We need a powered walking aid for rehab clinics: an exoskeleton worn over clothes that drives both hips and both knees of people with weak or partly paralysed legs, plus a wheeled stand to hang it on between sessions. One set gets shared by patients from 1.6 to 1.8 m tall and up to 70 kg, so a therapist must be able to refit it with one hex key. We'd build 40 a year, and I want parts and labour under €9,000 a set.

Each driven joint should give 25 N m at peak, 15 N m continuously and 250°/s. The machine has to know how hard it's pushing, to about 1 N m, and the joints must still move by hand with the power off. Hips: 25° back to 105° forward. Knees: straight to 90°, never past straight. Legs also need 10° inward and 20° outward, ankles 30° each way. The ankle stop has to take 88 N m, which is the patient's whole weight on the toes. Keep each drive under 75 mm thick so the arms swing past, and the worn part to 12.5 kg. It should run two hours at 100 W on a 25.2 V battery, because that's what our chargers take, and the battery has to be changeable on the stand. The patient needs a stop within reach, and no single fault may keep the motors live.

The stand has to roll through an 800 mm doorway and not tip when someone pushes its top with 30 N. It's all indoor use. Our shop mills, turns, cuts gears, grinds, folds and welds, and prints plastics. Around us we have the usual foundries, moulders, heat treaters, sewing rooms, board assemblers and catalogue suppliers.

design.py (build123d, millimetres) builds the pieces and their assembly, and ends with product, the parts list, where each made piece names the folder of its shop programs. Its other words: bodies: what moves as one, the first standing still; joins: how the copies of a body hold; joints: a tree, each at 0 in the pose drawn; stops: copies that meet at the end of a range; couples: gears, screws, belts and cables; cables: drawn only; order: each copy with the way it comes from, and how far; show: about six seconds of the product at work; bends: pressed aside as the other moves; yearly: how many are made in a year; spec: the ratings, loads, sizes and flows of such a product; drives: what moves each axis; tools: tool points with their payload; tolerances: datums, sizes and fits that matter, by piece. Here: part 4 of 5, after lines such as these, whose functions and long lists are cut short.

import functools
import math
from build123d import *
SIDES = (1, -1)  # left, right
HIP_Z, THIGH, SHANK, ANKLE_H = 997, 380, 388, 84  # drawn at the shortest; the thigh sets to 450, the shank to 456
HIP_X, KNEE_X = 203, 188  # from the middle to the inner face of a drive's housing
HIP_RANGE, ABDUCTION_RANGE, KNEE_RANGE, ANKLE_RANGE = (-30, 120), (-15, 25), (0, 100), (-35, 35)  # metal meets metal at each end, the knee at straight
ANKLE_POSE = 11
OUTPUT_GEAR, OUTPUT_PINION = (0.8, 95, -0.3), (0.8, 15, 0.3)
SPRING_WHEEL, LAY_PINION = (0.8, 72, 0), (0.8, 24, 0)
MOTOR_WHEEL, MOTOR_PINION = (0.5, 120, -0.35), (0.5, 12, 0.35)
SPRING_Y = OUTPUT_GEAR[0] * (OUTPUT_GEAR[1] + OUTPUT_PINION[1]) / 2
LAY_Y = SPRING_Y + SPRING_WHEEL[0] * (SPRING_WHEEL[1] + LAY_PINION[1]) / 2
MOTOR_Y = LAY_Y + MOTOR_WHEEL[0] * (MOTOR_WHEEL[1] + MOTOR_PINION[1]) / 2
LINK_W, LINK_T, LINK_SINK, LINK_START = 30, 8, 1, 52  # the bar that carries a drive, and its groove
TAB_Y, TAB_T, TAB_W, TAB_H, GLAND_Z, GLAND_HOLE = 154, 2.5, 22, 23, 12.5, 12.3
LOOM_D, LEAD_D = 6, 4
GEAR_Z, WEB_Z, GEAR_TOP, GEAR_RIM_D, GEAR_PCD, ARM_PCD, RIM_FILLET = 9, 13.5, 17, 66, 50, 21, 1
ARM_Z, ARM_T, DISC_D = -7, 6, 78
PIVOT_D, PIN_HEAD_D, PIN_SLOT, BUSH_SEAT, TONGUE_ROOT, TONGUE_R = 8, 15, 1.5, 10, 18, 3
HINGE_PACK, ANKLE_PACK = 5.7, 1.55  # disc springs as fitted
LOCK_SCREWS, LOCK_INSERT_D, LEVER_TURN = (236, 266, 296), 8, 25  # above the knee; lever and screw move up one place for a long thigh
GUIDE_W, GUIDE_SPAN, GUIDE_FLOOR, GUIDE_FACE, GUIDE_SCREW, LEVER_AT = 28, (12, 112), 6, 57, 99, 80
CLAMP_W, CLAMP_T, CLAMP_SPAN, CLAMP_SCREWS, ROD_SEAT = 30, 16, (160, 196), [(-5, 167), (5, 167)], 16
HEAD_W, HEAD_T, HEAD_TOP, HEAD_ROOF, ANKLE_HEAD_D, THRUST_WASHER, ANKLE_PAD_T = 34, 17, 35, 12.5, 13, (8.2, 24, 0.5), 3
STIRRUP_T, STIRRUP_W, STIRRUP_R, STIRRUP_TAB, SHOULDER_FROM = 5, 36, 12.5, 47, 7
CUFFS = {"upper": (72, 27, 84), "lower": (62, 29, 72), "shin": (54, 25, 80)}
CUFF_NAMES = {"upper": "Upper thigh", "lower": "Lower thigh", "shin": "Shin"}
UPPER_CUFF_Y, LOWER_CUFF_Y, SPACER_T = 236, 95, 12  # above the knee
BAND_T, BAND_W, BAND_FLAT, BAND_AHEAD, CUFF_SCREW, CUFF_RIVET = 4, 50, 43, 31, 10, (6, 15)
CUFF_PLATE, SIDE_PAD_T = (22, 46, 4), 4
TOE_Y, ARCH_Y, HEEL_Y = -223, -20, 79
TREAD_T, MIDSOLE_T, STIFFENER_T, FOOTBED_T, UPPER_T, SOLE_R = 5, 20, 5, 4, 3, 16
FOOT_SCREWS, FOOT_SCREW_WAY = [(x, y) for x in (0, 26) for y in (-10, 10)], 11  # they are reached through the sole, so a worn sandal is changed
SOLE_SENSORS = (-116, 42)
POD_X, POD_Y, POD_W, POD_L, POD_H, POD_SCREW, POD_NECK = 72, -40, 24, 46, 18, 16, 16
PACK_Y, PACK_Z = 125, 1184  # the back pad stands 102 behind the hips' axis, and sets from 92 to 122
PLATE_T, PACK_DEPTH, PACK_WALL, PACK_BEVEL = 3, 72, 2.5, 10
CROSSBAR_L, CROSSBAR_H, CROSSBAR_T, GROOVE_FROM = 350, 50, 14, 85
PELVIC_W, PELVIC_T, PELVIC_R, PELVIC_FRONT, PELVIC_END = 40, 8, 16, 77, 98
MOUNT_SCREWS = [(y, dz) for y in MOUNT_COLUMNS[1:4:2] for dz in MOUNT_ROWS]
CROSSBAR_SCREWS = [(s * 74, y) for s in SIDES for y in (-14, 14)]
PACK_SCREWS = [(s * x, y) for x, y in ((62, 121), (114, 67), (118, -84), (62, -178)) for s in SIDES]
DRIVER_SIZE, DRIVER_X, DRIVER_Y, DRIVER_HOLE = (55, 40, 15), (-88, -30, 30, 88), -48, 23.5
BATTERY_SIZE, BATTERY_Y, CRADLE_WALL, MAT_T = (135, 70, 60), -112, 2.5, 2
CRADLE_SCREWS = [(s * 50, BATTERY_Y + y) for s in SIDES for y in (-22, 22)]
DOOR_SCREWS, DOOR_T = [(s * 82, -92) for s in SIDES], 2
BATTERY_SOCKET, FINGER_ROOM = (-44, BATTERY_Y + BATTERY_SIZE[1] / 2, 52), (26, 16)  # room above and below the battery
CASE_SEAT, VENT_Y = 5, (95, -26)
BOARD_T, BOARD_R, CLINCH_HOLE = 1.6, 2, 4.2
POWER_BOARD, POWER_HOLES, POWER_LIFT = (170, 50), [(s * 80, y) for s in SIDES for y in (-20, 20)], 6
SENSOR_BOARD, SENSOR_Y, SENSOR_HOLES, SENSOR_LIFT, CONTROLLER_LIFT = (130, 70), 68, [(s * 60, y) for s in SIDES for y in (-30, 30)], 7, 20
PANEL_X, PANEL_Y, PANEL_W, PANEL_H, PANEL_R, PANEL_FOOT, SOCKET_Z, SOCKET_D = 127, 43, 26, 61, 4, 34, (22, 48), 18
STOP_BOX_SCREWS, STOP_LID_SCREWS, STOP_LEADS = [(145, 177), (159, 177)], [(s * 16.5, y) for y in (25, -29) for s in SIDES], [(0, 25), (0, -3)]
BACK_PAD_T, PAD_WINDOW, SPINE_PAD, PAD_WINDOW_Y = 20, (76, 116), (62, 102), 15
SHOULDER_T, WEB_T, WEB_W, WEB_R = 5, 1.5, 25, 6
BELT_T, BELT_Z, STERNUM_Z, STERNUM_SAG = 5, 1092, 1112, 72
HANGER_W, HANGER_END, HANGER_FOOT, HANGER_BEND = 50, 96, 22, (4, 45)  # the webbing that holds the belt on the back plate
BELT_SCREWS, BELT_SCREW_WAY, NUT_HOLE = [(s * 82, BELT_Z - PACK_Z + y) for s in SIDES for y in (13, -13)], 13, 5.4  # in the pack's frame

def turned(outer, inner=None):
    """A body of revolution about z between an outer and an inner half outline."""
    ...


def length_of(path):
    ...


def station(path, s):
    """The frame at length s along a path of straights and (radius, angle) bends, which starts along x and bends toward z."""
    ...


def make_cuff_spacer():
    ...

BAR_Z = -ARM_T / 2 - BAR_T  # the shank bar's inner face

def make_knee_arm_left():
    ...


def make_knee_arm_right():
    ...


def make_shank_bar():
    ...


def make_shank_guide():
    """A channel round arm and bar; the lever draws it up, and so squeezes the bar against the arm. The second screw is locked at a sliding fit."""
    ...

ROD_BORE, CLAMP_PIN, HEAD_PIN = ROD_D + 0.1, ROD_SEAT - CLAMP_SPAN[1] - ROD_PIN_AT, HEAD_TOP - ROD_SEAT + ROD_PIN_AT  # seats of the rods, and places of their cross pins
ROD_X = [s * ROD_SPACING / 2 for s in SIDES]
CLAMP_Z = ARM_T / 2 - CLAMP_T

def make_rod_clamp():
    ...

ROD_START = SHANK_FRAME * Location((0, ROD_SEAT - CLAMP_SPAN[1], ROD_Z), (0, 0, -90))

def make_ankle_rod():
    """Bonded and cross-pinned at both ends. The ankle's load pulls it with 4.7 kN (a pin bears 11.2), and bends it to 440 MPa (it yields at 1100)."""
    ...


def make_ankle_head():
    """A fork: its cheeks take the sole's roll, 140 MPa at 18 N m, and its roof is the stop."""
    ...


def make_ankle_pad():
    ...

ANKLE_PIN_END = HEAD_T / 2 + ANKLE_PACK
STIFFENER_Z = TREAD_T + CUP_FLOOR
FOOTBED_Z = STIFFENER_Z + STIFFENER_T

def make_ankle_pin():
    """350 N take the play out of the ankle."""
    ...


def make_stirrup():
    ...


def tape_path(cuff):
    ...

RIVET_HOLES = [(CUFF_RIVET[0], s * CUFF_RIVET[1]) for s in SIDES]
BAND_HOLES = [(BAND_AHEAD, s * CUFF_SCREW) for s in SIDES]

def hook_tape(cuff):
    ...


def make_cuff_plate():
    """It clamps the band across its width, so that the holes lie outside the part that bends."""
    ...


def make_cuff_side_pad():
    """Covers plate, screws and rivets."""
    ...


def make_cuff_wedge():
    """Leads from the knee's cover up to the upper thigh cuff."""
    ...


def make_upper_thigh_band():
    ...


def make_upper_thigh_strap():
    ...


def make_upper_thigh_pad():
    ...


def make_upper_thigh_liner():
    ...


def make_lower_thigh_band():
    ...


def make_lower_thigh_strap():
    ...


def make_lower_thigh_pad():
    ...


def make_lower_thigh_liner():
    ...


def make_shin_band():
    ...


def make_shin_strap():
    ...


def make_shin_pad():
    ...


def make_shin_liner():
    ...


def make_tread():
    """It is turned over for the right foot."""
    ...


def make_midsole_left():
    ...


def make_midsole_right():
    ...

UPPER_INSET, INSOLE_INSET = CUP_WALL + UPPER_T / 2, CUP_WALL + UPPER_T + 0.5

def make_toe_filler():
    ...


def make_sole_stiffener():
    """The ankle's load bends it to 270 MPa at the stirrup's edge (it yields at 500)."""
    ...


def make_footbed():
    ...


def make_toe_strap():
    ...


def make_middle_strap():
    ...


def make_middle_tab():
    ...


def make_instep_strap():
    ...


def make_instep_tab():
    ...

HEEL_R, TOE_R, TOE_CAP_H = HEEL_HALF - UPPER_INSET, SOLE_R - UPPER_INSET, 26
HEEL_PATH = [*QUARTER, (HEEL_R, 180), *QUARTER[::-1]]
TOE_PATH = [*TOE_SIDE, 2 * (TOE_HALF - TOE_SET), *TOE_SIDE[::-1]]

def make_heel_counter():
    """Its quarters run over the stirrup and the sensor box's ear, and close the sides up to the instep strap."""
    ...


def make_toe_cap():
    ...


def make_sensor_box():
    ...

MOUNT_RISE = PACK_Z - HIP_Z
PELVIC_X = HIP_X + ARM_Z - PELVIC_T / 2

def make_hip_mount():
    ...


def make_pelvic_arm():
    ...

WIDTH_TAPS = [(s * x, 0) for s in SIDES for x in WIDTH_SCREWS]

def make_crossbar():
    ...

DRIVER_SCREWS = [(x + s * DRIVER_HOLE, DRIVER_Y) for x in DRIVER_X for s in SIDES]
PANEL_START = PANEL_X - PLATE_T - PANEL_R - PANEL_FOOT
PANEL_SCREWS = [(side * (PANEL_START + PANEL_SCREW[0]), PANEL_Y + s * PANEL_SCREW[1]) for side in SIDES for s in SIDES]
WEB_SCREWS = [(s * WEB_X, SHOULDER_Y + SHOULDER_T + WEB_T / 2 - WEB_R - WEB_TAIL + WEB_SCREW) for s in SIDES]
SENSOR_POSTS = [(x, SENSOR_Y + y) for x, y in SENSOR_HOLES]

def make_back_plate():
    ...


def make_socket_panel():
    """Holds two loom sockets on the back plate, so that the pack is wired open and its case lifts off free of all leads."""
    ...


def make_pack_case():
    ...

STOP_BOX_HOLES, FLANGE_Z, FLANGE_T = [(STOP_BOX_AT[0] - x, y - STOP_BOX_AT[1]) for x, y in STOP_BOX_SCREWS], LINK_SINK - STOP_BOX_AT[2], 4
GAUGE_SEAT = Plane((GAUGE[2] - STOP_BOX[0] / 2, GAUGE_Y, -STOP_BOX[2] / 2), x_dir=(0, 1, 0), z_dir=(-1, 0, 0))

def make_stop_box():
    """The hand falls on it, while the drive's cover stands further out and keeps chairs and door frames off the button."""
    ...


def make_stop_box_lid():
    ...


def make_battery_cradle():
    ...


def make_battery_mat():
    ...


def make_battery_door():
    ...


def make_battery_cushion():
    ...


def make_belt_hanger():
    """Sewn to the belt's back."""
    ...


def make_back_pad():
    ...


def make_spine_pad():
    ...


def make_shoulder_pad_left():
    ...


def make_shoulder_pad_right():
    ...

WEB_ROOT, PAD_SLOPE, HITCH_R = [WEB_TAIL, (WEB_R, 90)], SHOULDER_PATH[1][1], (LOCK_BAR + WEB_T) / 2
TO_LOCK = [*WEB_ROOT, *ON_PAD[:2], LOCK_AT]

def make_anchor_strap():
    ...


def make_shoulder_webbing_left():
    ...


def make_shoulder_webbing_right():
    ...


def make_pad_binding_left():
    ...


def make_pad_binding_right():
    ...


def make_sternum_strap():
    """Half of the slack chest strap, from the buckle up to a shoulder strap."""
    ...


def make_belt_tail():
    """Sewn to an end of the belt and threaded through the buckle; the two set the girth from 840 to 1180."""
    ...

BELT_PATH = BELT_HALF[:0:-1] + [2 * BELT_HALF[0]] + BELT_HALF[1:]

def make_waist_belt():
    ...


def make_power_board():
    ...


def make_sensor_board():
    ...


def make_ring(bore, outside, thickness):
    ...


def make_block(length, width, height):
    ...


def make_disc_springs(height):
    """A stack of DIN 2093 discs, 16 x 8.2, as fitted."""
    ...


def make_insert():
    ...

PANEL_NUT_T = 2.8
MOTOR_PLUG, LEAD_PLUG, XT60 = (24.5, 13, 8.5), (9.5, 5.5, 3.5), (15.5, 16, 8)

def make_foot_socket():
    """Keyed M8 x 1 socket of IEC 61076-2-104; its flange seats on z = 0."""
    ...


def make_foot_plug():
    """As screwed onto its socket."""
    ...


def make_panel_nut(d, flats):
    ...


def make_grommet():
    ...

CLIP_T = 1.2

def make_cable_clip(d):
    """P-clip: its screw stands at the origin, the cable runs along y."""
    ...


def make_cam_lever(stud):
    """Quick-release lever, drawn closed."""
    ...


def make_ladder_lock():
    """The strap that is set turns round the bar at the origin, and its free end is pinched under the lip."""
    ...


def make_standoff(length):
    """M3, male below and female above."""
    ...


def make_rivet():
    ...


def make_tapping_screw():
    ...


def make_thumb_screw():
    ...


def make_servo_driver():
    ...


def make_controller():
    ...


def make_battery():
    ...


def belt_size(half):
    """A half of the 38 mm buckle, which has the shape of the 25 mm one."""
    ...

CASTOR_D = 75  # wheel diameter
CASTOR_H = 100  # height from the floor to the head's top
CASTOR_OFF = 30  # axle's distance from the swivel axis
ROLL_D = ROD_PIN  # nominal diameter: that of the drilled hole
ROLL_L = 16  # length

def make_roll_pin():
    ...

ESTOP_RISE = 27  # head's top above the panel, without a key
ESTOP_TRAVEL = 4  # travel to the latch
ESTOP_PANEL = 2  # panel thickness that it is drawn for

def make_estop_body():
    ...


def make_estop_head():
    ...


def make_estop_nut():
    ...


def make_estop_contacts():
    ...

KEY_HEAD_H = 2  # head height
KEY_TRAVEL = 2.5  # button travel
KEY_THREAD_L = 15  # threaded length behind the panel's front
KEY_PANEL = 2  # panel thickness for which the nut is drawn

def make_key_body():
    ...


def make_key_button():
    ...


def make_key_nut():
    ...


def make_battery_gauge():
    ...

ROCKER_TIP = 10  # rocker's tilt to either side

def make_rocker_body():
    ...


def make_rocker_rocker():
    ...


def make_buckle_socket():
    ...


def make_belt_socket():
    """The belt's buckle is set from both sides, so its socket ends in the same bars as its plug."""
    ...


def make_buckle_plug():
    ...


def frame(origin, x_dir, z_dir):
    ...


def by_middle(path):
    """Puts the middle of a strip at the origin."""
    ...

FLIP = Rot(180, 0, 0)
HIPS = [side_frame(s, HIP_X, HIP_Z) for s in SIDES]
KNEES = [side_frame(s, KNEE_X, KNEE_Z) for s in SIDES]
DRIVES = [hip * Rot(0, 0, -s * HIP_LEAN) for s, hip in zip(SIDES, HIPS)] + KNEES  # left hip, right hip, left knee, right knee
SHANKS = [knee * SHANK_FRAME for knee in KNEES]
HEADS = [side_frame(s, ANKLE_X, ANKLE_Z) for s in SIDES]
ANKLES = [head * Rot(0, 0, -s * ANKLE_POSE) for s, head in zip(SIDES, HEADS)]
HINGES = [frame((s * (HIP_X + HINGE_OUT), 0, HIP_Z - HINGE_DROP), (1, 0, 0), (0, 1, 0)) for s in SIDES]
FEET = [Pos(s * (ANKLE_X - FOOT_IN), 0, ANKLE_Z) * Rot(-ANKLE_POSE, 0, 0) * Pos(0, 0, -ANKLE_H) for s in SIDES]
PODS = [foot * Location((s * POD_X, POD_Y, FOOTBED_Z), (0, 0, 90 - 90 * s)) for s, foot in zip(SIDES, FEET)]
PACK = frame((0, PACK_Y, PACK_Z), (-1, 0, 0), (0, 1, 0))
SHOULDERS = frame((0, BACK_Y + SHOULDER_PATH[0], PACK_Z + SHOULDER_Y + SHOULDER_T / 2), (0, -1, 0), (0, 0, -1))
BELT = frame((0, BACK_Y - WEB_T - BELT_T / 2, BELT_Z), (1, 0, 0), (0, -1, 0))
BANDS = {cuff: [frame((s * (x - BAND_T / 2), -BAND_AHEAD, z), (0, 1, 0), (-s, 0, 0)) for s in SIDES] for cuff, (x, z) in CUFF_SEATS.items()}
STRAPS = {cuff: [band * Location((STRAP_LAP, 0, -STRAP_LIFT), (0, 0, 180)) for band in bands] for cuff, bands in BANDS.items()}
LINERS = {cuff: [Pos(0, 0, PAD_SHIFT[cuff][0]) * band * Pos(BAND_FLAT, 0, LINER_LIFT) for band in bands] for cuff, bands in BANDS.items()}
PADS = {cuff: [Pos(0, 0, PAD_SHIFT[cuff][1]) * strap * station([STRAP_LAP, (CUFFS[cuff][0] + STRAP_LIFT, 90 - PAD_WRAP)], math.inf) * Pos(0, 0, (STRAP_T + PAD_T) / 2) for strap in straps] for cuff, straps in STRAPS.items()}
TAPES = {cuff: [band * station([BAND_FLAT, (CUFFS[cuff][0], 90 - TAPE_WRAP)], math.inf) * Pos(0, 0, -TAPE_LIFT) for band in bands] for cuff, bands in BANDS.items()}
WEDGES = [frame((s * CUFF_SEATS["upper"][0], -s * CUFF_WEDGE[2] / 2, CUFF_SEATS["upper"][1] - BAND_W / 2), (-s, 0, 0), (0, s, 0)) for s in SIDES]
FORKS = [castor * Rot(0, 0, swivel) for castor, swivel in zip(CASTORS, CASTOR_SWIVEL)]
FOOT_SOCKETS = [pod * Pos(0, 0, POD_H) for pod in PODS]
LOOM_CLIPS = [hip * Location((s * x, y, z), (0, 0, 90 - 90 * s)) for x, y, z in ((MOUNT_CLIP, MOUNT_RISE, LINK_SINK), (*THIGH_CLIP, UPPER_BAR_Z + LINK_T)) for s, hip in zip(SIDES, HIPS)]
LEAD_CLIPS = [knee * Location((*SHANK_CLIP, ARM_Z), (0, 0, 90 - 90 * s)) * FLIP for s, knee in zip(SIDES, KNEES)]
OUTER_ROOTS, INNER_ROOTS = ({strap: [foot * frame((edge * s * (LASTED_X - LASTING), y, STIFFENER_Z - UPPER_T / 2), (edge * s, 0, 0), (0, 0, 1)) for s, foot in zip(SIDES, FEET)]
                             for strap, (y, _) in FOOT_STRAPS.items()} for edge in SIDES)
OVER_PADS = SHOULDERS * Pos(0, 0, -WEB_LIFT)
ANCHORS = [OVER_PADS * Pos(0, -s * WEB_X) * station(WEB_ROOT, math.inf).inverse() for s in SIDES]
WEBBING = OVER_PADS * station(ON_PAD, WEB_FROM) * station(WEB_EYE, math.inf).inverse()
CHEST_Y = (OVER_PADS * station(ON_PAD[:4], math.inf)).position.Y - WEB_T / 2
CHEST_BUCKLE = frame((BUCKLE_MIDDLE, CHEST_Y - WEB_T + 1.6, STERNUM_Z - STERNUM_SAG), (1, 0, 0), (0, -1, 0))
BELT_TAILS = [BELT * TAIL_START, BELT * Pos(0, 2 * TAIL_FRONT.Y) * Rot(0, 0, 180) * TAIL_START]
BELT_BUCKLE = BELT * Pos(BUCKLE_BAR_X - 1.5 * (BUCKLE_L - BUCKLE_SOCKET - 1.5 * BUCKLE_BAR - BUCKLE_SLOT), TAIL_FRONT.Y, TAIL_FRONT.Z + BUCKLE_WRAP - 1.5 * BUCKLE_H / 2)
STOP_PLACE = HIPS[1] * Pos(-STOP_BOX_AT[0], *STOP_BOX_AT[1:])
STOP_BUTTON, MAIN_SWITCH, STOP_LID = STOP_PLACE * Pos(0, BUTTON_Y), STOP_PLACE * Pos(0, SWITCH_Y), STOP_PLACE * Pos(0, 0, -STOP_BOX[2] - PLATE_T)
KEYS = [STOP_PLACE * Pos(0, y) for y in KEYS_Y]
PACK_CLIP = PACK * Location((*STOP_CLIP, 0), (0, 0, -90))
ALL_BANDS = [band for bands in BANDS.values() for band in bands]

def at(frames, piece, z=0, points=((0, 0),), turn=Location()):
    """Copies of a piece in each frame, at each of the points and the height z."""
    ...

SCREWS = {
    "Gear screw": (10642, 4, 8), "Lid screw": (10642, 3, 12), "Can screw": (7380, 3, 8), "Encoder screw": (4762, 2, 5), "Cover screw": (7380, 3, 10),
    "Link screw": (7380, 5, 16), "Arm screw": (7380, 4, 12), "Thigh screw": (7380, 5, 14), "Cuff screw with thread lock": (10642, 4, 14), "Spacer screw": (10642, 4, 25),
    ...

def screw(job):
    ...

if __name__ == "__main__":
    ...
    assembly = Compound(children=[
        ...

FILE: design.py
        *at(KNEES, make_ring(5, LOCK_INSERT_D, LINK_T), ARM_Z, [(0, y) for y in LOCK_SCREWS]),  # Thigh insert
        *at(KNEES, screw("Thigh screw"), LINK_SINK + LINK_T, [(0, LOCK_SCREWS[1])]),  # Thigh screw
        *at([knee * Location((0, LOCK_SCREWS[0], 0), (0, 0, 180 - s * LEVER_TURN)) for s, knee in zip(SIDES, KNEES)], make_cam_lever(15), LINK_SINK + LINK_T),  # Thigh lever
        *at(KNEES, make_cuff_spacer(), ARM_Z - SPACER_T, [(0, LOWER_CUFF_Y)]),  # Cuff spacer
        KNEES[0] * make_knee_arm_left(),  # Knee arm left-1
        KNEES[1] * make_knee_arm_right(),  # Knee arm right-1
        *at(SHANKS, make_shank_bar()),  # Shank bar
        *at(SHANKS, make_shank_guide()),  # Shank guide
        *at(SHANKS, screw("Guide screw with thread lock"), ARM_T / 2, [(0, -GUIDE_SCREW)]),  # Guide screw with thread lock
        *at(SHANKS, make_cam_lever(20), ARM_T / 2, [(0, -LEVER_AT)]),  # Cam lever
        *at(SHANKS, make_rod_clamp()),  # Rod clamp
        *at(SHANKS, screw("Clamp screw"), BAR_Z, [(x, -t) for x, t in CLAMP_SCREWS], FLIP),  # Clamp screw
        *at(KNEES, make_ankle_rod(), 0, [(x, 0) for x in ROD_X], ROD_START),  # Ankle rod
        *at(SHANKS, make_roll_pin(), CLAMP_Z + ROLL_L, [(x, CLAMP_PIN) for x in ROD_X]),  # Rod pin
        *at(HEADS, make_roll_pin(), ROLL_L / 2, [(x, HEAD_PIN) for x in ROD_X]),  # Rod pin
        *at(HEADS, make_ankle_head()),  # Ankle head
        *at(HEADS, make_ankle_pad(), -HEAD_T / 2 - ANKLE_PAD_T),  # Ankle pad
        *at(HEADS, make_ankle_pin()),  # Ankle pin
        *at(HEADS, make_disc_springs(ANKLE_PACK), HEAD_T / 2),  # Ankle disc spring
        *at(HEADS, make_ring(5.3, 15, 1.2), ANKLE_PIN_END),  # Ankle washer
        *at(HEADS, screw("Ankle screw with thread lock"), ANKLE_PIN_END + 1.2),  # Ankle screw with thread lock
        *at(ANKLES, make_ring(PIVOT_D, BUSH_SEAT, STIRRUP_T), -STIRRUP_T / 2),  # Ankle bush
        *at([ankle * turn for ankle in ANKLES for turn in (Location(), FLIP)], make_ring(*THRUST_WASHER), STIRRUP_T / 2),  # Thrust washer
        *at(ANKLES, make_stirrup()),  # Stirrup
        *at(LOOM_CLIPS, make_cable_clip(LOOM_D)),  # Loom clip
        *at(LEAD_CLIPS, make_cable_clip(LEAD_D)),  # Lead clip
        *at(LOOM_CLIPS + LEAD_CLIPS, screw("Clip screw"), 2 * CLIP_T),  # Clip screw

        *at(BANDS["upper"], make_upper_thigh_band()),  # Upper thigh band
        *at(BANDS["lower"], make_lower_thigh_band()),  # Lower thigh band
        *at(BANDS["shin"], make_shin_band()),  # Shin band
        *at(STRAPS["upper"], make_upper_thigh_strap()),  # Upper thigh strap
        *at(STRAPS["lower"], make_lower_thigh_strap()),  # Lower thigh strap
        *at(STRAPS["shin"], make_shin_strap()),  # Shin strap
        *at(PADS["upper"], make_upper_thigh_pad()),  # Upper thigh pad
        *at(PADS["lower"], make_lower_thigh_pad()),  # Lower thigh pad
        *at(PADS["shin"], make_shin_pad()),  # Shin pad
        *at(LINERS["upper"], make_upper_thigh_liner()),  # Upper thigh liner
        *at(LINERS["lower"], make_lower_thigh_liner()),  # Lower thigh liner
        *at(LINERS["shin"], make_shin_liner()),  # Shin liner
        *at(TAPES["upper"], hook_tape("upper")),  # Upper thigh hook tape
        *at(TAPES["lower"], hook_tape("lower")),  # Lower thigh hook tape
        *at(TAPES["shin"], hook_tape("shin")),  # Shin hook tape
        *at(ALL_BANDS, make_cuff_plate(), BAND_T / 2),  # Cuff plate
        *at(ALL_BANDS, make_cuff_side_pad(), BAND_T / 2 + CUFF_PLATE[2]),  # Cuff side pad
        *at(WEDGES, make_cuff_wedge()),  # Cuff wedge
        *at(ALL_BANDS, make_rivet(), BAND_T / 2, RIVET_HOLES),  # Strap rivet
        *at(BANDS["upper"] + BANDS["shin"], screw("Cuff screw with thread lock"), BAND_T / 2 + CUFF_PLATE[2], BAND_HOLES),  # Cuff screw with thread lock
        *at(BANDS["lower"], screw("Spacer screw"), BAND_T / 2 + CUFF_PLATE[2], BAND_HOLES),  # Spacer screw

        *at([FEET[0], FEET[1] * Location((0, 0, TREAD_T), (0, 180, 0))], make_tread()),  # Tread
        FEET[0] * Pos(0, 0, TREAD_T) * make_midsole_left(),  # Midsole left-1
        FEET[1] * Pos(0, 0, TREAD_T) * make_midsole_right(),  # Midsole right-1
        *at([FEET[0] * Pos(0, 0, STIFFENER_Z), FEET[1] * Location((0, 0, FOOTBED_Z), (0, 180, 0))], make_sole_stiffener()),  # Sole stiffener
        *at(FEET[:1], screw("Stirrup screw"), STIFFENER_Z - STIRRUP_T, FOOT_SCREWS, FLIP),  # Stirrup screw
        *at(FEET[1:], screw("Stirrup screw"), STIFFENER_Z - STIRRUP_T, [(-x, y) for x, y in FOOT_SCREWS], FLIP),  # Stirrup screw
        *at(FEET, turned([(12.5, 0), (12.5, 0.4)]), FOOTBED_Z, [(0, y) for y in SOLE_SENSORS]),  # Sole sensor
        *at(FEET, make_footbed(), FOOTBED_Z),  # Footbed
        *at(FEET, make_toe_filler(), STIFFENER_Z),  # Toe filler
        *at(OUTER_ROOTS["toe"], make_toe_strap()),  # Toe strap
        *at(OUTER_ROOTS["middle"], make_middle_tab()),  # Middle tab
        *at(INNER_ROOTS["middle"], make_middle_strap()),  # Middle strap
        *at(OUTER_ROOTS["instep"], make_instep_tab()),  # Instep tab
        *at(INNER_ROOTS["instep"], make_instep_strap()),  # Instep strap
        *at([foot * frame((0, HEEL_Y - UPPER_INSET, STIFFENER_Z), (-1, 0, 0), (0, -1, 0)) * by_middle(HEEL_PATH) for foot in FEET], make_heel_counter()),  # Heel counter
        *at([foot * frame((0, TOE_Y + UPPER_INSET, STIFFENER_Z + TOE_CAP_H / 2), (1, 0, 0), (0, 1, 0)) * by_middle(TOE_PATH) for foot in FEET], make_toe_cap()),  # Toe cap
        *at(PODS, make_sensor_box()),  # Sensor box
        *at(PODS, make_tapping_screw(), -STIFFENER_T, [(0, s * POD_SCREW) for s in SIDES], FLIP),  # Box screw
        *at(FOOT_SOCKETS, make_foot_socket()),  # Foot socket
        *at(FOOT_SOCKETS, make_panel_nut(8, 10), -TAB_T - PANEL_NUT_T),  # Foot socket nut
        *at(FOOT_SOCKETS, make_foot_plug()),  # Foot plug

        *at([frame((s * (HIP_X + ARM_Z + LINK_T / 2) - LINK_T / 2, 0, HIP_Z), (0, 1, 0), (1, 0, 0)) for s in SIDES], make_hip_mount()),  # Hip mount
        *at([frame((s * PELVIC_X, PELVIC_FRONT, PACK_Z), (0, 1, 0), (-s, 0, 0)) for s in SIDES], make_pelvic_arm()),  # Pelvic arm
        *at([hip * Pos(s * x, MOUNT_RISE + y) for s, hip in zip(SIDES, HIPS) for x, y in MOUNT_SCREWS], screw("Mount screw"), ARM_Z - PELVIC_T, turn=FLIP),  # Mount screw
        PACK * make_crossbar(),  # Crossbar-1
        *at([PACK], screw("Width screw"), 0, WIDTH_TAPS[::-1], FLIP),  # Width screw
        PACK * Pos(0, 0, -PLATE_T) * make_back_plate(),  # Back plate-1
        *at([PACK], screw("Crossbar screw with thread lock"), -PLATE_T, CROSSBAR_SCREWS, FLIP),  # Crossbar screw with thread lock
        *at([PACK], make_servo_driver(), 0, [(x, DRIVER_Y) for x in DRIVER_X]),  # Servo driver
        *at([PACK], screw("Driver screw"), 3, DRIVER_SCREWS),  # Driver screw
        *at([PACK], make_standoff(POWER_LIFT), CROSSBAR_T, POWER_HOLES),  # Short standoff
        PACK * Pos(0, 0, CROSSBAR_T + POWER_LIFT) * make_power_board(),  # Power board-1
        *at([PACK], screw("Board screw"), CROSSBAR_T + POWER_LIFT + BOARD_T, POWER_HOLES),  # Board screw
        *at([PACK], make_ring(3, CLINCH_HOLE, SENSOR_LIFT + PLATE_T), -PLATE_T, SENSOR_POSTS),  # Clinch standoff
        PACK * Pos(0, SENSOR_Y, SENSOR_LIFT) * make_sensor_board(),  # Sensor board-1
        *at([PACK], make_standoff(CONTROLLER_LIFT), SENSOR_LIFT + BOARD_T, SENSOR_POSTS),  # Long standoff
        PACK * Pos(0, SENSOR_Y, SENSOR_LIFT + BOARD_T + CONTROLLER_LIFT) * make_controller(),  # Controller-1
        *at([PACK], screw("Board screw"), SENSOR_LIFT + 2 * BOARD_T + CONTROLLER_LIFT, SENSOR_POSTS),  # Board screw
        PACK * make_battery_cradle(),  # Battery cradle-1
        *at([PACK], screw("Cradle screw"), 3, CRADLE_SCREWS),  # Cradle screw
        PACK * Pos(0, BATTERY_Y, 3) * make_battery_mat(),  # Battery mat-1
        PACK * Pos(0, BATTERY_Y, 3 + MAT_T) * make_battery(),  # Battery-1
        PACK * Pos(*BATTERY_SOCKET) * Pos(0, 0, -XT60[2] / 2) * make_block(*XT60),  # Battery plug-1
        PACK * make_pack_case(),  # Pack case-1
        *at([PACK], make_insert(), PACK_DEPTH, DOOR_SCREWS),  # Door threaded bush
        *at([PACK], screw("Case screw"), CASE_SEAT, PACK_SCREWS),  # Case screw
        PACK * Pos(0, 0, PACK_DEPTH) * make_battery_door(),  # Battery door-1
        PACK * Pos(0, BATTERY_Y, PACK_DEPTH - 10) * make_battery_cushion(),  # Battery cushion-1
        *at([PACK], make_thumb_screw(), PACK_DEPTH + DOOR_T, DOOR_SCREWS),  # Thumb screw
        *at([PACK * Location((-s * PANEL_START, PANEL_Y, PLATE_T / 2), (0, 0, 90 + 90 * s)) for s in SIDES], make_socket_panel()),  # Socket panel
        *at([PACK], screw("Panel screw"), PLATE_T, PANEL_SCREWS),  # Panel screw
        PACK_CLIP * make_cable_clip(2 * LEAD_D),  # Pack clip-1
        *at([PACK_CLIP], screw("Panel screw"), 2 * CLIP_T),  # Panel screw
        STOP_PLACE * make_stop_box(),  # Stop box-1
        STOP_LID * make_stop_box_lid(),  # Stop box lid-1
        *at([STOP_LID], make_grommet(), 0, STOP_LEADS),  # Stop lead grommet
        *at([STOP_LID], make_tapping_screw(), 0, STOP_LID_SCREWS, FLIP),  # Box screw
        *at([STOP_PLACE], screw("Stop box screw"), FLANGE_Z + FLANGE_T, STOP_BOX_HOLES),  # Stop box screw
        STOP_BUTTON * make_estop_body(),  # Emergency stop body-1
        STOP_BUTTON * make_estop_head(),  # Emergency stop head-1
        STOP_BUTTON * Pos(0, 0, ESTOP_PANEL - PACK_WALL) * make_estop_nut(),  # Emergency stop nut-1
        STOP_BUTTON * make_estop_contacts(),  # Emergency stop contacts-1
        MAIN_SWITCH * make_rocker_body(),  # Main switch body-1
        MAIN_SWITCH * make_rocker_rocker(),  # Main switch rocker-1
        *at(KEYS, make_key_body()),  # Lit key body
        *at(KEYS, make_key_button()),  # Lit key button
        *at(KEYS, make_key_nut(), KEY_PANEL - PACK_WALL),  # Lit key nut
        STOP_PLACE * Location(GAUGE_SEAT) * make_battery_gauge(),  # Battery gauge-1

        PACK * Pos(0, 0, -PLATE_T - BACK_PAD_T) * make_back_pad(),  # Back pad-1
        PACK * Pos(0, PAD_WINDOW_Y, -PLATE_T - BACK_PAD_T) * make_spine_pad(),  # Spine pad-1
        SHOULDERS * make_shoulder_pad_left(),  # Shoulder pad left-1
        SHOULDERS * make_shoulder_pad_right(),  # Shoulder pad right-1
        WEBBING * make_shoulder_webbing_left(),  # Shoulder webbing left-1
        WEBBING * make_shoulder_webbing_right(),  # Shoulder webbing right-1
        *at([PACK], turned([(NUT_HOLE / 2, -0.9), (NUT_HOLE / 2, 0), (3.95, 0), (3.95, 2)], [(2, -0.9), (2, 2)]), 0, WEB_SCREWS + BELT_SCREWS),  # Clinch nut
        PACK * Pos(-HANGER_END, BELT_Z - PACK_Z, -PLATE_T - WEB_T / 2) * FLIP * make_belt_hanger(),  # Belt hanger-1
        *at(BELT_TAILS, make_belt_tail()),  # Belt tail
        *at([PACK], make_ring(4.3, 12, 1), -PLATE_T - WEB_T - 1, WEB_SCREWS + BELT_SCREWS),  # Webbing washer
        *at([PACK], screw("Webbing screw"), -PLATE_T - WEB_T - 1, WEB_SCREWS + BELT_SCREWS, FLIP),  # Webbing screw
        *at(ANCHORS, make_anchor_strap()),  # Anchor strap

        *at([anchor * station(TO_LOCK, math.inf) for anchor in ANCHORS], make_ladder_lock(), -HITCH_R, turn=FLIP),  # Ladder lock
        OVER_PADS * make_pad_binding_left(),  # Pad binding left-1
        OVER_PADS * make_pad_binding_right(),  # Pad binding right-1
        *at([frame((0, CHEST_Y - WEB_T / 2, STERNUM_Z - STERNUM_SAG), (s, 0, 0), (0, -s, 0)) for s in SIDES], make_sternum_strap(), -WEB_T / 2),  # Sternum strap
        CHEST_BUCKLE * make_buckle_socket(),  # Chest buckle socket-1
        CHEST_BUCKLE * make_buckle_plug(),  # Chest buckle plug-1
        BELT * by_middle(BELT_PATH) * make_waist_belt(),  # Waist belt-1
        BELT_BUCKLE * make_belt_socket(),  # Belt buckle socket-1
        BELT_BUCKLE * belt_size(make_buckle_plug()),  # Belt buckle plug-1
    ])


# ---- Pieces
BLACK_ANODISED, BLACK_FABRIC, WHITE = "#1b1c1f anodised", "#161618 fabric", "#f0eee4 paint"
AL, AL_HARD, AL_SHEET, ALLOY, CASE_STEEL = "aluminium 6061-T6", "aluminium 7075-T6", "aluminium 5052-H32", "alloy steel 42CrMo4", "case-hardening steel 16MnCr5"
MADE = [
    ("mild steel S235", "#17181c paint", ["Stand rail left", "Stand rail right", "Stand corner", "Stand cross tube", "Stand post", "Stand yoke", "Stand hook", "Stand ballast"]),
    (AL, BLACK_ANODISED, ["Drive housing", "Drive lid", "Motor can", "Upper thigh bar", "Lower thigh bar", "Cuff spacer", "Cuff plate", "Shank guide", "Ankle head", "Hip mount", "Crossbar"]),
    (AL_HARD, BLACK_ANODISED, ["Output hub", "Hip arm left", "Hip arm right", "Shank bar", "Knee arm left", "Knee arm right", "Upper thigh band", "Lower thigh band", "Shin band", "Rod clamp", "Sole stiffener"]),
    (AL_SHEET, BLACK_ANODISED, ["Pelvic arm", "Battery door"]),
    (AL_SHEET, "anodised aluminium", ["Back plate", "Socket panel"]),
    (CASE_STEEL, "steel", ["Output gear", "Pinion shaft"]),
    (ALLOY, "steel", ["Spring hub", "Spring wheel", "Lay shaft", "Motor wheel", "Motor pinion"]),
    ("spring steel", "blackened steel", ["Spiral spring"]),
    ("stainless steel 303", "stainless steel", ["Rotor shaft", "Hinge pin"]),
    (ALLOY, "nickel", ["Ankle pin"]),
    (ALLOY, "#1c1c1e paint", ["Ankle rod", "Stirrup"]),
    ("PA12", WHITE, ["Outer cover left", "Outer cover right", "Hip inner cover", "Knee inner cover"]),
    ("PA12", "black plastic", ["Sensor box", "Battery cradle", "Stop box"]),
    ("resin", "#17181c paint", ["Pack case"]),
    ("ABS", "black plastic", ["Slot guard", "Stop box lid"]),
    ("acrylic", "#1d3a72 plastic", ["Badge"]),
    ("FR4", "green plastic", ["Encoder board", "Power board", "Sensor board"]),
    ("rubber NBR", "black rubber", ["Stop buffer", "Battery mat"]),
    ("rubber", "#dedbc8 rubber", ["Tread"]),
    ("foam", "#eceadb plastic", ["Midsole left", "Midsole right"]),
    ("foam", BLACK_FABRIC, ["Upper thigh pad", "Lower thigh pad", "Shin pad", "Upper thigh liner", "Lower thigh liner", "Shin liner", "Cuff side pad", "Cuff wedge",
                            "Footbed", "Ankle pad", "Battery cushion", "Back pad", "Spine pad"]),
    ("fabric", BLACK_FABRIC, ["Upper thigh strap", "Lower thigh strap", "Shin strap", "Toe strap", "Middle strap", "Instep strap", "Heel counter", "Shoulder pad left", "Shoulder pad right",
                              "Shoulder webbing left", "Shoulder webbing right", "Sternum strap", "Waist belt", "Belt tail", "Middle tab", "Instep tab", "Toe cap", "Toe filler",
                              "Anchor strap", "Belt hanger", "Pad binding left", "Pad binding right"]),
]
# Bearings of a drive: size, what holds the outer ring, what runs in it, and the ring that is tight
DRIVE_BEARINGS = {
    "Output bearing": (6806, "Drive housing", "Output hub", "inner"), "Hub bearing": (6802, "Drive lid", "Output hub", "inner"),
    "Pinion bearing": (688, "Drive housing", "Pinion shaft", "inner"), "Pinion lid bearing": (686, "Drive lid", "Pinion shaft", "outer"), "Wheel bearing": (686, "Spring wheel", "Pinion shaft", "outer"),
    "Lay bearing": (686, "Drive housing", "Lay shaft", "inner"), "Lay lid bearing": (686, "Drive lid", "Lay shaft", "inner"),
    "Nose bearing": (623, "Drive housing", "Rotor shaft", "inner"),  # clearance C3; pressed on by its inner ring, up to the pinion's hub
    "Tail bearing": (688, "Motor can", "Rotor shaft", "inner"),
}


def unit(name, material, finish, grams, *threads, **more):
    """A bought part; its threads are (male, diameter, pitch, z from, z to)."""
    listed = {"threads": [{"male": male, "d": d, "pitch": pitch, "from": [0, 0, a], "to": [0, 0, b]} for male, d, pitch, a, b in threads]} if threads else {}
    return {"bought": name, "material": material, "finish": finish, "grams": grams, **listed, **more}


MOTOR = "frameless brushless motor 40 x 8, bore 17, 24 V, 0.1 N m, 0.28 N m peak, 10000 rpm, 5.4 A, Hall sensors"
CASTOR = "swivel castor, stem or bolt hole 75 x 25, M10 x 25, brake, 60 kg"
STOP = "emergency stop button 16 mm, 30 mm head, twist release, 2 NC"
KEY = "panel push button 16 mm, momentary, flush, 3 A, lit 24 V"
SWITCH = "round rocker switch, hole 23, on-off, 16 A 250 V"
THIN_BEARING = "thin section bearing 30 x 42 x 7, radial, sealed, 2.9 kN"
LINED = "mild steel strip with sintered bronze and PTFE lining"
PIECES = {
    **{name: {"folder": name.lower().replace(" ", "_"), "material": material, "finish": finish} for material, finish, names in MADE for name in names},
    **{job: {"bought": f"ISO{standard} M{d}x{length}", **({"finish": "blackened steel"} if job == "Webbing screw" else {})} for job, (standard, d, length) in SCREWS.items()},
    **{f"{name} {ring}": {"bought": f"BEARING {number}"} for name, (number, *_) in DRIVE_BEARINGS.items() for ring in ("outer", "inner")},
    "Output bearing outer": unit(THIN_BEARING, "bearing steel", "ground steel", 15), "Output bearing inner": unit(THIN_BEARING, "bearing steel", "ground steel", 10),
    "Lid dowel": {"bought": "ISO2338 3x10"}, "Clinch nut": {"bought": "CLINCH M4"},
    **{job: unit(f"slotted spring pin ISO 8752 {d} x {length}, heavy duty, {kn} kN", "spring steel", "oiled spring steel", grams)
       for job, d, length, kn, grams in (("Gear dowel", 4, 8, 11.24, 0.49), ("Arm dowel", 4, 10, 11.24, 0.61), ("Rod pin", ROLL_D, ROLL_L, 11.24, 0.933))},
    "Joint magnet": {"bought": "MAGNET 6x2.5"},  # magnetised across the diameter
    "Rotor magnet": unit("diametric encoder magnet 6 x 2.5, N35SH, 150 C", "neodymium N35SH", "nickel", 0.53),  # it lies beside the winding, which reaches 106 C
    "Cover insert": {"bought": "INSERT M3x4"},
    "Door threaded bush": unit("bond-in threaded bush M3, 4 x 4", "brass", "brass", 0.2, (False, 3, 0.5, 0, -4)),
    "Strap rivet": {"bought": "RIVET 3x6"}, "Box screw": {"bought": "TAPPING 2.9x13"}, "Clinch standoff": {"bought": "STANDOFF M3x10"},
    "Hinge bush": unit("flanged composite bush 8 x 10 x 5.5, flange 15", LINED, "tin-plated steel", 1.9), "Ankle bush": unit("composite bush 8 x 10 x 5", LINED, "tin-plated steel", 1),
    "Thrust washer": unit("composite thrust washer 8.2 x 24 x 0.5", LINED, "tin-plated steel", 1.4),
    **{f"{job} washer": unit("large washer ISO 7093 M5", "stainless steel", "blackened steel", 1.4) for job in ("Ankle", "Hinge")},
    "Hinge disc spring": unit("three nested pairs of Belleville springs 16 x 8.2 x 0.9, 6.45 free, 1940 N at 5.7", "spring steel", "blackened steel", 6.3),
    "Ankle disc spring": unit("two Belleville springs 16 x 8.2 x 0.6 in series, 2.1 free, 350 N at 1.55", "spring steel", "blackened steel", 1.4),
    **{f"{job} lead grommet": unit("rubber grommet for a 6 mm hole, gripping a 4 mm cable, 3 mm panel", "rubber", "black rubber", 0.2) for job in ("Foot", "Stop")},
    **{f"{name} hook tape": unit(f"moulded hook tape 50 x {length_of(tape_path(cuff)):.0f}, self-adhesive, 15 N/cm2 in shear", "pa6", "black plastic", round(0.028 * length_of(tape_path(cuff)), 1))
       for cuff, name in CUFF_NAMES.items()},
    "Lead grommet": unit("rubber sleeve grommet 5 x 3 x 8.5", "rubber", "black rubber", 0.1),
    "Webbing washer": unit("large washer ISO 7093 M4", "stainless steel", "blackened steel", 0.8),
    "Wheel shim": unit("shim ring 6 x 8 x 0.5", "steel", "steel", 0.1),
    "Motor stator": unit(MOTOR, "laminated silicon steel and copper", "copper", 61), "Motor rotor": unit(MOTOR, "steel ring with neodymium magnets", "nickel", 22.4),
    "Loom socket": unit("push-pull panel socket size 3B, keyed, screened, 22 contacts of 5.5 A", "brass", "#1b1c1f paint", 32, (True, SOCKET_D, 1, 0, -11)),
    "Loom socket nut": unit("panel nut M18 x 1", "brass", "nickel", 3.9, (False, SOCKET_D, 1, 0, PANEL_NUT_T)),
    "Loom plug": unit("push-pull cable plug size 3B, keyed, screened, 22 contacts of 5.5 A, collet 6 mm", "brass", "#1b1c1f paint", 46),
    "Loom gland": {"bought": "GLAND M12", "finish": "black plastic"}, "Gland nut": unit("gland locknut M12 x 1.5", "brass", "nickel", 1.5, (False, 12, 1.5, 0, PANEL_NUT_T)),
    "Motor plug": unit("wire-to-wire plug pair, 8 poles, 3 mm pitch, 8.5 A", "pa6", "black plastic", 3),
    "Foot lead plug": unit("wire-to-wire plug pair, 3 poles, 1.25 mm pitch, 1 A", "pa6", "white plastic", 0.2),
    "Battery plug": unit("XT60 cable plug, 30 A", "pa6", "yellow plastic", 3.5),
    "Foot socket": unit("M8 panel socket, keyed, 4 contacts", "brass", "nickel", 5, (True, 8, 1, 2, 9), (True, 8, 1, 0, -7)),
    "Foot socket nut": unit("panel nut M8 x 1", "brass", "nickel", 0.8, (False, 8, 1, 0, PANEL_NUT_T)),
    "Foot plug": unit("M8 cable plug, keyed, 4 contacts", "brass", "nickel", 8, (False, 8, 1, 4, 9)),
    "Loom clip": unit("nylon P-clip 6 mm, M4, black", "pa6", "black plastic", 0.7), "Lead clip": unit("nylon P-clip 4 mm, M4, black", "pa6", "black plastic", 0.55),
    "Pack clip": unit("nylon P-clip 8 mm, M4, black", "pa6", "black plastic", 0.85),
    **{job: unit(f"cam clamping lever M5 x {stud}, lever 50 mm", "aluminium", "black paint", 20, (True, 5, 0.8, 0, -stud)) for job, stud in (("Cam lever", 20), ("Thigh lever", 15))},
    "Thigh insert": unit("key-locking thread insert M5 in M8, 8 long", "stainless steel", "stainless steel", 1.7, (True, 8, 1.25, LINK_T, 0), (False, 5, 0.8, LINK_T, 0)),
    "Sole sensor": unit("force sensing resistor 25 mm, 1000 N", "PET", "black plastic", 0.5),
    "Servo driver": unit("brushless servo driver 24 V, 8 A, 15 A peak, CAN", "aluminium", "aluminium", 50),
    "Controller": unit("single-board real-time controller 5 V 5 W, with CAN, SPI and Bluetooth", "FR4", "green plastic", 95),
    "Battery": unit("lithium-ion battery 25.2 V 9 Ah, 7S3P, with protection, thermistor and XT60 socket", "lithium-ion cells", "blue plastic", 1100),
    "Short standoff": unit("hexagon standoff M3 x 6, male-female", "brass", "brass", 1.4, (True, 3, 0.5, 0, -6), (False, 3, 0.5, POWER_LIFT, POWER_LIFT - 5.2)),
    "Long standoff": unit("hexagon standoff M3 x 20, male-female", "brass", "brass", 4.4, (True, 3, 0.5, 0, -6), (False, 3, 0.5, CONTROLLER_LIFT, CONTROLLER_LIFT - 5.2)),
    "Thumb screw": unit("knurled thumb screw M3 x 8", "steel", "blackened steel", 4, (True, 3, 0.5, 0, -8)),
    "Emergency stop body": unit(STOP, "pa6", "black plastic", 5, (True, 16, 1, -9.5, -0.5)), "Emergency stop head": unit(STOP, "pa6", "red plastic", 6),
    "Emergency stop nut": unit(STOP, "pa6", "grey plastic", 1.5, (False, 16, 1, -5.9, -2)), "Emergency stop contacts": unit(STOP, "pa6", "grey plastic", 5),
    "Main switch body": unit(SWITCH, "pa6", "black plastic", 6), "Main switch rocker": unit(SWITCH, "pc", "black plastic", 2.5),
    "Lit key body": unit(KEY, "stainless steel", "blackened steel", 13.7, (True, 16, 1, 0, -KEY_THREAD_L)), "Lit key button": unit(KEY, "stainless steel", "blackened steel", 2.3),
    "Lit key nut": unit(KEY, "brass", "nickel", 2.4, (False, 16, 1, -2, -5)),
    "Battery gauge": unit("LED charge indicator for 7S lithium-ion, five bars, 25.2 V 0.1 W", "pc", "black plastic", 4),
    "Ladder lock": unit("ladder lock 25 mm, acetal, black", "pom", "black plastic", 5),
    **{f"Chest buckle {half}": unit("side-release buckle 25 mm, acetal, black", "pom", "black plastic", 3) for half in ("socket", "plug")},
    **{f"Belt buckle {half}": unit("hip belt buckle 88 x 47, dual adjust, for 38 mm webbing, acetal", "pom", "black plastic", 11) for half in ("socket", "plug")},
    "Tube plug": unit("tube end plug or cap, plug for tube 40 x 40 x 1-2.5", "polyethylene", "black plastic", 9),
    "Rivet nut": unit("blind rivet nut M10, flat head, sheet 1-3.5, steel", "zinc steel", "zinc steel", 10.7, (False, 10, 1.5, -10, -20)),
    "Castor head": unit(CASTOR, "zinc steel", "zinc steel", 63, (True, 10, 1.5, 0, 25)), "Castor fork": unit(CASTOR, "zinc steel", "zinc steel", 156), "Castor wheel": unit(CASTOR, "rubber", "#4a5052 rubber", 101),
}


# ---- Bodies, joins and joints
def nth(k, *names, each=1):
    """The k-th copy of each piece, or its k-th set of copies."""
    return [f"{name}-{(k - 1) * each + i + 1}" for name in names for i in range(each)]


def spot(place, x=0, y=0, z=0):
    return [round(v, 4) for v in (place * Pos(x, y, z)).position]


def way(place, x=0, y=0, z=0):
    return [round(v, 6) for v in (place * Pos(x, y, z)).position - place.position]


LEGS = [(1, "left", 1), (2, "right", -1)]
DRIVE_NAMES = ["left hip", "right hip", "left knee", "right knee"]
CARRIERS = ["pelvis", "pelvis", "left thigh", "right thigh"]
DRIVEN = ["left hip arm", "right hip arm", "left shank", "right shank"]
HINGE_CLAMP = ["Hinge disc spring", "Hinge washer", "Hinge screw with thread lock"]
ANKLE_CLAMP = ["Ankle disc spring", "Ankle washer", "Ankle screw with thread lock"]
UPPERS = ["Instep tab", "Instep strap", "Middle tab", "Middle strap", "Toe strap"]
OUTER_COVERS = [f"Outer cover {hand}-{k}" for k in (1, 2) for hand in ("left", "right")]
INNER_COVERS = [f"{joint} inner cover-{k}" for joint in ("Hip", "Knee") for k in (1, 2)]
LINK_BARS = [f"{bar}-{k}" for bar in ("Hip mount", "Lower thigh bar") for k in (1, 2)]
OUTPUT_ARMS = [f"{joint} arm {hand}-1" for joint in ("Hip", "Knee") for hand in ("left", "right")]
bodies, joins, joints, stops, bends, couples, drives = {"pelvis": []}, [], [], [], [], [], []  # the stand counts to the pelvis, which lifts off its hooks


def join(kind, holder, *copies):
    joins.extend([copy, holder, kind] for copy in copies)


def hinge(name, on, moves, place, axis, **more):
    joints.append({"name": name, "type": "hinge", "on": on, "moves": moves, "at": spot(place), "axis": axis, **more})


def cuff_copies(cuff, k):
    """Band, strap, liner, pad, hook tape, plate, side pad and two rivets."""
    name, n = CUFF_NAMES[cuff], 2 * list(CUFFS).index(cuff) + k
    return nth(k, *[f"{name} {piece}" for piece in ("band", "strap", "liner", "pad", "hook tape")]) + nth(n, "Cuff plate", "Cuff side pad") + nth(n, "Strap rivet", each=2)


for k, hand, s in LEGS:
    other = "right" if k == 1 else "left"
    bodies[f"{hand} hip arm"] = nth(k, "Hinge pin", *HINGE_CLAMP)
    bodies[f"{hand} thigh"] = (nth(k, "Upper thigh bar", "Thigh screw", "Thigh lever", "Cuff spacer", "Cuff wedge", "Foot lead plug", "Foot lead grommet") + nth(k, "Hinge bush", "Cuff screw with thread lock", "Spacer screw", each=2)
                               + nth(k, "Thigh insert", each=3) + nth(k + 2, "Loom clip", "Clip screw") + cuff_copies("upper", k) + cuff_copies("lower", k))
    bodies[f"{hand} shank"] = (nth(k, "Shank bar", "Shank guide", "Guide screw with thread lock", "Cam lever", "Rod clamp", "Ankle head", "Ankle pad", "Ankle pin", *ANKLE_CLAMP, "Lead clip") + nth(k + 4, "Clip screw")
                               + nth(k, "Clamp screw", "Ankle rod", "Rod pin", each=2) + nth(k + 2, "Rod pin", "Cuff screw with thread lock", each=2) + cuff_copies("shin", k))
    bodies[f"{hand} foot"] = (nth(k, "Stirrup", "Ankle bush", "Tread", "Sole stiffener", "Toe filler", "Footbed", *UPPERS, "Heel counter", "Toe cap", "Sensor box", "Foot socket", "Foot socket nut", "Foot plug")
                              + [f"Midsole {hand}-1"] + nth(k, "Thrust washer", "Sole sensor", "Box screw", each=2) + nth(k, "Stirrup screw", each=4))
    ankle_range = [a - ANKLE_POSE for a in ANKLE_RANGE]
    hinge(f"{hand} hip", "pelvis", f"{hand} hip arm", HIPS[k - 1], [-1, 0, 0], range=list(HIP_RANGE))
    hinge(f"{hand} abduction", f"{hand} hip arm", f"{hand} thigh", HINGES[k - 1], [0, -s, 0], range=list(ABDUCTION_RANGE),
          holds_by=[f"Hinge pin-{k}", f"Hinge bush-{2 * k}"], after={f"{hand} hip": 115, f"{other} hip": -20})  # nothing locks it: to swing in, a leg only has to be clear of the other and of the hanging belt
    hinge(f"{hand} knee", f"{hand} thigh", f"{hand} shank", KNEES[k - 1], [1, 0, 0], range=list(KNEE_RANGE))
    hinge(f"{hand} ankle", f"{hand} shank", f"{hand} foot", ANKLES[k - 1], [-1, 0, 0], range=ankle_range, holds_by=[f"Ankle pin-{k}", f"Thrust washer-{2 * k}"])
    stops += [{"joint": f"{hand} abduction", "at": a, "between": [f"Upper thigh bar-{k}", f"Hip arm {hand}-1"]} for a in ABDUCTION_RANGE]
    stops += [{"joint": f"{hand} ankle", "at": a, "between": nth(k, "Stirrup", "Ankle head")} for a in ankle_range]
    join("press", f"Upper thigh bar-{k}", *nth(k, "Hinge bush", each=2))
    for n, holder in ((k, f"Rod clamp-{k}"), (k + 2, f"Ankle head-{k}")):
        join("glue", holder, *nth(k, "Ankle rod", each=2))
        join("press", holder, *nth(n, "Rod pin", each=2))
    join("press", *nth(k, "Stirrup", "Ankle bush"))
    join("glue", *nth(k, "Ankle head", "Ankle pad"))
    join("glue", f"Stirrup-{k}", *nth(k, "Thrust washer", each=2))
    join("snap", f"Drive housing-{k + 2}", f"Foot lead grommet-{k}")
    join("glue", f"Drive housing-{k + 2}", f"Foot lead plug-{k}")
    for layer, sensor in zip(("Toe filler", "Sole stiffener"), nth(k, "Sole sensor", each=2)):
        join("glue", *nth(k, layer, "Footbed"), sensor)
    join("glue", f"Midsole {hand}-1", *nth(k, "Tread", "Toe filler", "Sole stiffener", *UPPERS, "Heel counter", "Toe cap"))
    join("glue", *nth(k, "Sole stiffener", *UPPERS[:4]))
    join("sew", *nth(k, "Toe filler", *UPPERS[2:]))
    for cuff in CUFFS:
        band, strap, liner, pad, tape, plate, side_pad = cuff_copies(cuff, k)[:7]
        join("glue", band, liner, tape, strap)
        join("glue", strap, pad)
        join("glue", plate, side_pad)
    join("glue", *nth(k, "Lower thigh bar", "Cuff wedge"))

for k, (name, carrier, driven, drive) in enumerate(zip(DRIVE_NAMES, CARRIERS, DRIVEN, DRIVES), 1):
    bodies[carrier] += (nth(k, "Drive housing", "Drive lid", "Motor can", "Lead grommet", "Motor stator", "Loom gland", "Gland nut", "Motor plug", "Badge") + nth(k, "Lid dowel", "Encoder board", each=2)
                        + nth(k, "Can screw", "Encoder screw", "Link screw", "Cover insert", "Cover screw", each=4) + nth(k, "Lid screw", each=6) + [OUTER_COVERS[k - 1], INNER_COVERS[k - 1], LINK_BARS[k - 1]])
    bodies[driven] += nth(k, "Output hub", "Output gear", "Arm dowel", "Joint magnet", "Slot guard") + nth(k, "Gear dowel", "Stop buffer", each=2) + nth(k, "Arm screw", each=5) + nth(k, "Gear screw", each=6) + [OUTPUT_ARMS[k - 1]]
    bodies[f"{name} spring shaft"] = nth(k, "Pinion shaft", "Spring hub", "Spiral spring", "Spring wheel", "Wheel shim")
    bodies[f"{name} lay shaft"] = nth(k, "Lay shaft", "Motor wheel")
    bodies[f"{name} rotor"] = nth(k, "Rotor shaft", "Motor pinion", "Motor rotor", "Rotor magnet")
    for bearing, (_, *seats, tight) in DRIVE_BEARINGS.items():
        for ring, seat in zip(nth(k, f"{bearing} outer", f"{bearing} inner"), nth(k, *seats)):
            next(copies for copies in bodies.values() if seat in copies).append(ring)
            if tight in ring:
                join("press", seat, ring)
    join("press", f"Drive housing-{k}", *nth(k, "Lid dowel", each=2))
    join("press", *nth(k, "Output hub", "Arm dowel"), *nth(k, "Gear dowel", each=2))
    join("press", *nth(k, "Rotor shaft", "Motor pinion"))
    join("press", *nth(k, "Motor can", "Lead grommet"))
    join("press", OUTER_COVERS[k - 1], *nth(k, "Cover insert", each=4))  # knurled, and pressed in hot
    join("press", *nth(k, "Loom socket", "Loom plug"))  # it latches inside, and its sleeve lets it go
    join("glue", OUTPUT_ARMS[k - 1], f"Slot guard-{k}", *nth(k, "Stop buffer", each=2))
    join("glue", OUTER_COVERS[k - 1], f"Badge-{k}")
    for pair in (("Spiral spring", "Spring hub", "Spring wheel"), ("Output hub", "Joint magnet"), ("Lay shaft", "Motor wheel"), ("Rotor shaft", "Motor rotor", "Rotor magnet"), ("Motor can", "Motor stator"), ("Drive housing", "Motor plug")):
        join("glue", *nth(k, *pair))
    axis, leader = [-1 if "hip" in name else 1, 0, 0], name
    for shaft, y, wheel, pinion, pair in (("spring shaft", SPRING_Y, OUTPUT_GEAR, OUTPUT_PINION, ("Pinion shaft", "Output gear")), ("lay shaft", LAY_Y, SPRING_WHEEL, LAY_PINION, ("Lay shaft", "Spring wheel")),
                                          ("rotor", MOTOR_Y, MOTOR_WHEEL, MOTOR_PINION, ("Motor pinion", "Motor wheel"))):
        hinge(f"{name} {shaft}", carrier, f"{name} {shaft}", drive * Pos(0, y, GEAR_TOP), axis)
        couples.append({"follows": f"{name} {shaft}", "drive": leader, "ratio": -wheel[1] / pinion[1], "between": nth(k, *pair)})
        leader = f"{name} {shaft}"
    stops += [{"joint": name, "at": a, "between": [OUTPUT_ARMS[k - 1], f"Drive housing-{k}"]} for a in (HIP_RANGE if "hip" in name else KNEE_RANGE)]
    bends += [[buffer, f"Drive housing-{k}"] for buffer in nth(k, "Stop buffer", each=2)]
    # 0.1 N m x 190 x 0.93; 10000 rpm / 190; the driver holds the peak to 7.7 A, for the spring's sake
    drives.append({"joint": name, "by": nth(k, "Motor stator", "Motor rotor"), "rated": 17.7, "peak": 25, "speed": 315, "brake": False})

for k, fork in enumerate(FORKS, 1):
    bodies[f"castor fork {k}"], bodies[f"castor wheel {k}"] = nth(k, "Castor fork"), nth(k, "Castor wheel")
    hinge(f"castor swivel {k}", "pelvis", f"castor fork {k}", fork, [0, 0, 1])
    hinge(f"castor wheel {k}", f"castor fork {k}", f"castor wheel {k}", fork * Pos(CASTOR_OFF, 0, CASTOR_D / 2 - CASTOR_H), way(fork, y=1))
    join("crimp", ["Stand rail left-1", "Stand rail right-1", "Stand corner-1", "Stand corner-2"][k - 1], f"Rivet nut-{k}")
bodies["stop button"], bodies["rocker"] = ["Emergency stop head-1"], ["Main switch rocker-1"]
joints.append({"name": "stop button", "type": "slide", "on": "pelvis", "moves": "stop button", "at": spot(STOP_BUTTON, z=ESTOP_RISE), "axis": way(STOP_BUTTON, z=-1), "range": [0, ESTOP_TRAVEL]})
for k, (name, key) in enumerate(zip(("start key", "mode key"), KEYS), 1):
    bodies[name] = nth(k, "Lit key button")
    joints.append({"name": name, "type": "slide", "on": "pelvis", "moves": name, "at": spot(key, z=KEY_HEAD_H), "axis": way(key, z=-1), "range": [0, KEY_TRAVEL]})
hinge("main switch", "pelvis", "rocker", MAIN_SWITCH, way(MAIN_SWITCH, x=-1), range=[0, 2 * ROCKER_TIP])

STAND_BASE = ["Stand rail left-1", "Stand corner-1", "Stand cross tube-1", "Stand corner-2", "Stand rail right-1"]
for pair in [*zip(STAND_BASE, STAND_BASE[1:]), ("Stand post-1", "Stand cross tube-1", "Stand yoke-1"), ("Stand yoke-1", "Stand hook-1", "Stand hook-2"),
             ("Stand rail left-1", "Stand ballast-1"), ("Stand rail right-1", "Stand ballast-2")]:
    join("weld", *pair)  # MIG
for k, tube in enumerate(["Stand rail left-1", "Stand rail right-1", "Stand yoke-1", "Stand yoke-1"], 1):
    join("press", tube, f"Tube plug-{k}")
join("press", "Back plate-1", *nth(1, "Clinch standoff", each=4), *nth(1, "Clinch nut", each=6))
join("press", "Battery-1", "Battery plug-1")  # held by its sprung contacts, and pulled by hand
join("glue", "Pack case-1", *nth(1, "Door threaded bush", each=2))
join("snap", "Stop box-1", "Main switch body-1")
join("snap", "Stop box lid-1", *nth(1, "Stop lead grommet", each=2))
join("glue", "Stop box-1", "Battery gauge-1")
join("glue", "Battery cradle-1", "Battery mat-1")
join("glue", "Battery door-1", "Battery cushion-1")
join("glue", "Back plate-1", "Back pad-1", "Spine pad-1")
join("sew", "Waist belt-1", "Belt hanger-1")
for k, hand, _ in LEGS:
    join("rests", f"Stand hook-{k}", "Crossbar-1")
    join("sew", f"Shoulder webbing {hand}-1", f"Shoulder pad {hand}-1", "Waist belt-1", *nth(k, "Ladder lock", "Sternum strap"))
    join("sew", f"Shoulder pad {hand}-1", f"Pad binding {hand}-1")
    join("sew", "Waist belt-1", f"Belt tail-{k}")
    join("tie", *nth(k, "Ladder lock", "Anchor strap"))
    join("sew", f"Sternum strap-{k}", f"Chest buckle {'plug' if k == 1 else 'socket'}-1")


# ---- Order of assembly
def put(copies, direction=None, travel=60):
    return {"put": [copies] if isinstance(copies, str) else copies, **({"from": direction, "travel": travel} if direction else {})}


def built(name, steps, direction=None, travel=60):
    """A group that is built aside, and then put on."""
    return [{"group": name, "steps": steps}, put(f"@{name}", direction, travel)]


def drive_steps(k):
    drive, name = DRIVES[k - 1], DRIVE_NAMES[k - 1]
    out, inside, top = way(drive, z=1), way(drive, z=-1), way(drive, y=1)
    one = lambda piece, direction=None, each=1: put(nth(k, piece, each=each), direction)
    bearing = lambda job, direction: put(nth(k, f"{job} bearing outer", f"{job} bearing inner"), direction)
    rotor = [one("Rotor shaft"), one("Motor pinion", inside), bearing("Nose", inside), one("Motor rotor", out), bearing("Tail", out), one("Rotor magnet", out)]
    return [
        one("Drive housing"), one("Lid dowel", out, 2),
        one("Loom gland", top), {"put": nth(k, "Gland nut"), "path": [way(drive, y=-6), way(drive, z=40)]},
        *[put(copy, out) for copy in nth(k - 2, "Foot lead grommet", "Foot lead plug") if "knee" in name],
        *built(f"{name} pinion", [one("Pinion shaft"), bearing("Pinion", inside)], out),
        *built(f"{name} output", [one("Output hub"), bearing("Output", inside), one("Gear dowel", out, 2), one("Output gear", out), one("Gear screw", out, 6), bearing("Hub", out), one("Joint magnet", out), one("Arm dowel", inside)], out),
        # The motor wheel's rim lies between nose bearing and rotor, so both shafts are meshed first and lowered together.
        *built(f"{name} first stage", [one("Lay shaft"), one("Motor wheel", inside), bearing("Lay", inside), bearing("Lay lid", out), *built(f"{name} rotor", rotor, top)], out),
        *built(f"{name} spring", [one("Spring wheel"), bearing("Wheel", out), one("Spiral spring", inside), one("Spring hub", inside)], out), one("Wheel shim", out),
        *built(f"{name} lid", [one("Drive lid"), bearing("Pinion lid", inside)], out), one("Lid screw", out, 6),
        *built(f"{name} stator", [one("Motor can"), one("Lead grommet", out), one("Motor stator", inside)], out), one("Can screw", out, 4),
        one("Encoder board", out, 2), one("Encoder screw", out, 4),
        put(LINK_BARS[k - 1], inside), one("Link screw", inside, 4), *built(f"{name} arm", [put(OUTPUT_ARMS[k - 1]), one("Stop buffer", inside, 2)], inside), one("Arm screw", inside, 5), one("Slot guard", inside), one("Motor plug", out),
        *built(f"{name} cover", [put(OUTER_COVERS[k - 1]), one("Cover insert", inside, 4), one("Badge", way(drive, x=-SIDES[(k - 1) % 2]))], out),
        put(INNER_COVERS[k - 1], inside), one("Cover screw", inside, 4),
    ]


AHEAD, BEHIND, ABOVE, BELOW = [0, -1, 0], [0, 1, 0], [0, 0, 1], [0, 0, -1]


def cuff_steps(cuff, k, screws):
    band, strap, liner, pad, tape, plate, side_pad, *rivets = cuff_copies(cuff, k)
    inside = [-SIDES[k - 1], 0, 0]
    return [*built(f"{cuff} cuff {k}", [put(band), put(tape, BEHIND), put(strap, ABOVE), put(rivets, inside, 15), put(liner, ABOVE, 100), put(pad, ABOVE, 100)], inside),
            put(plate, inside, 30), put(screws, inside, 30), put(side_pad, inside, 30)]
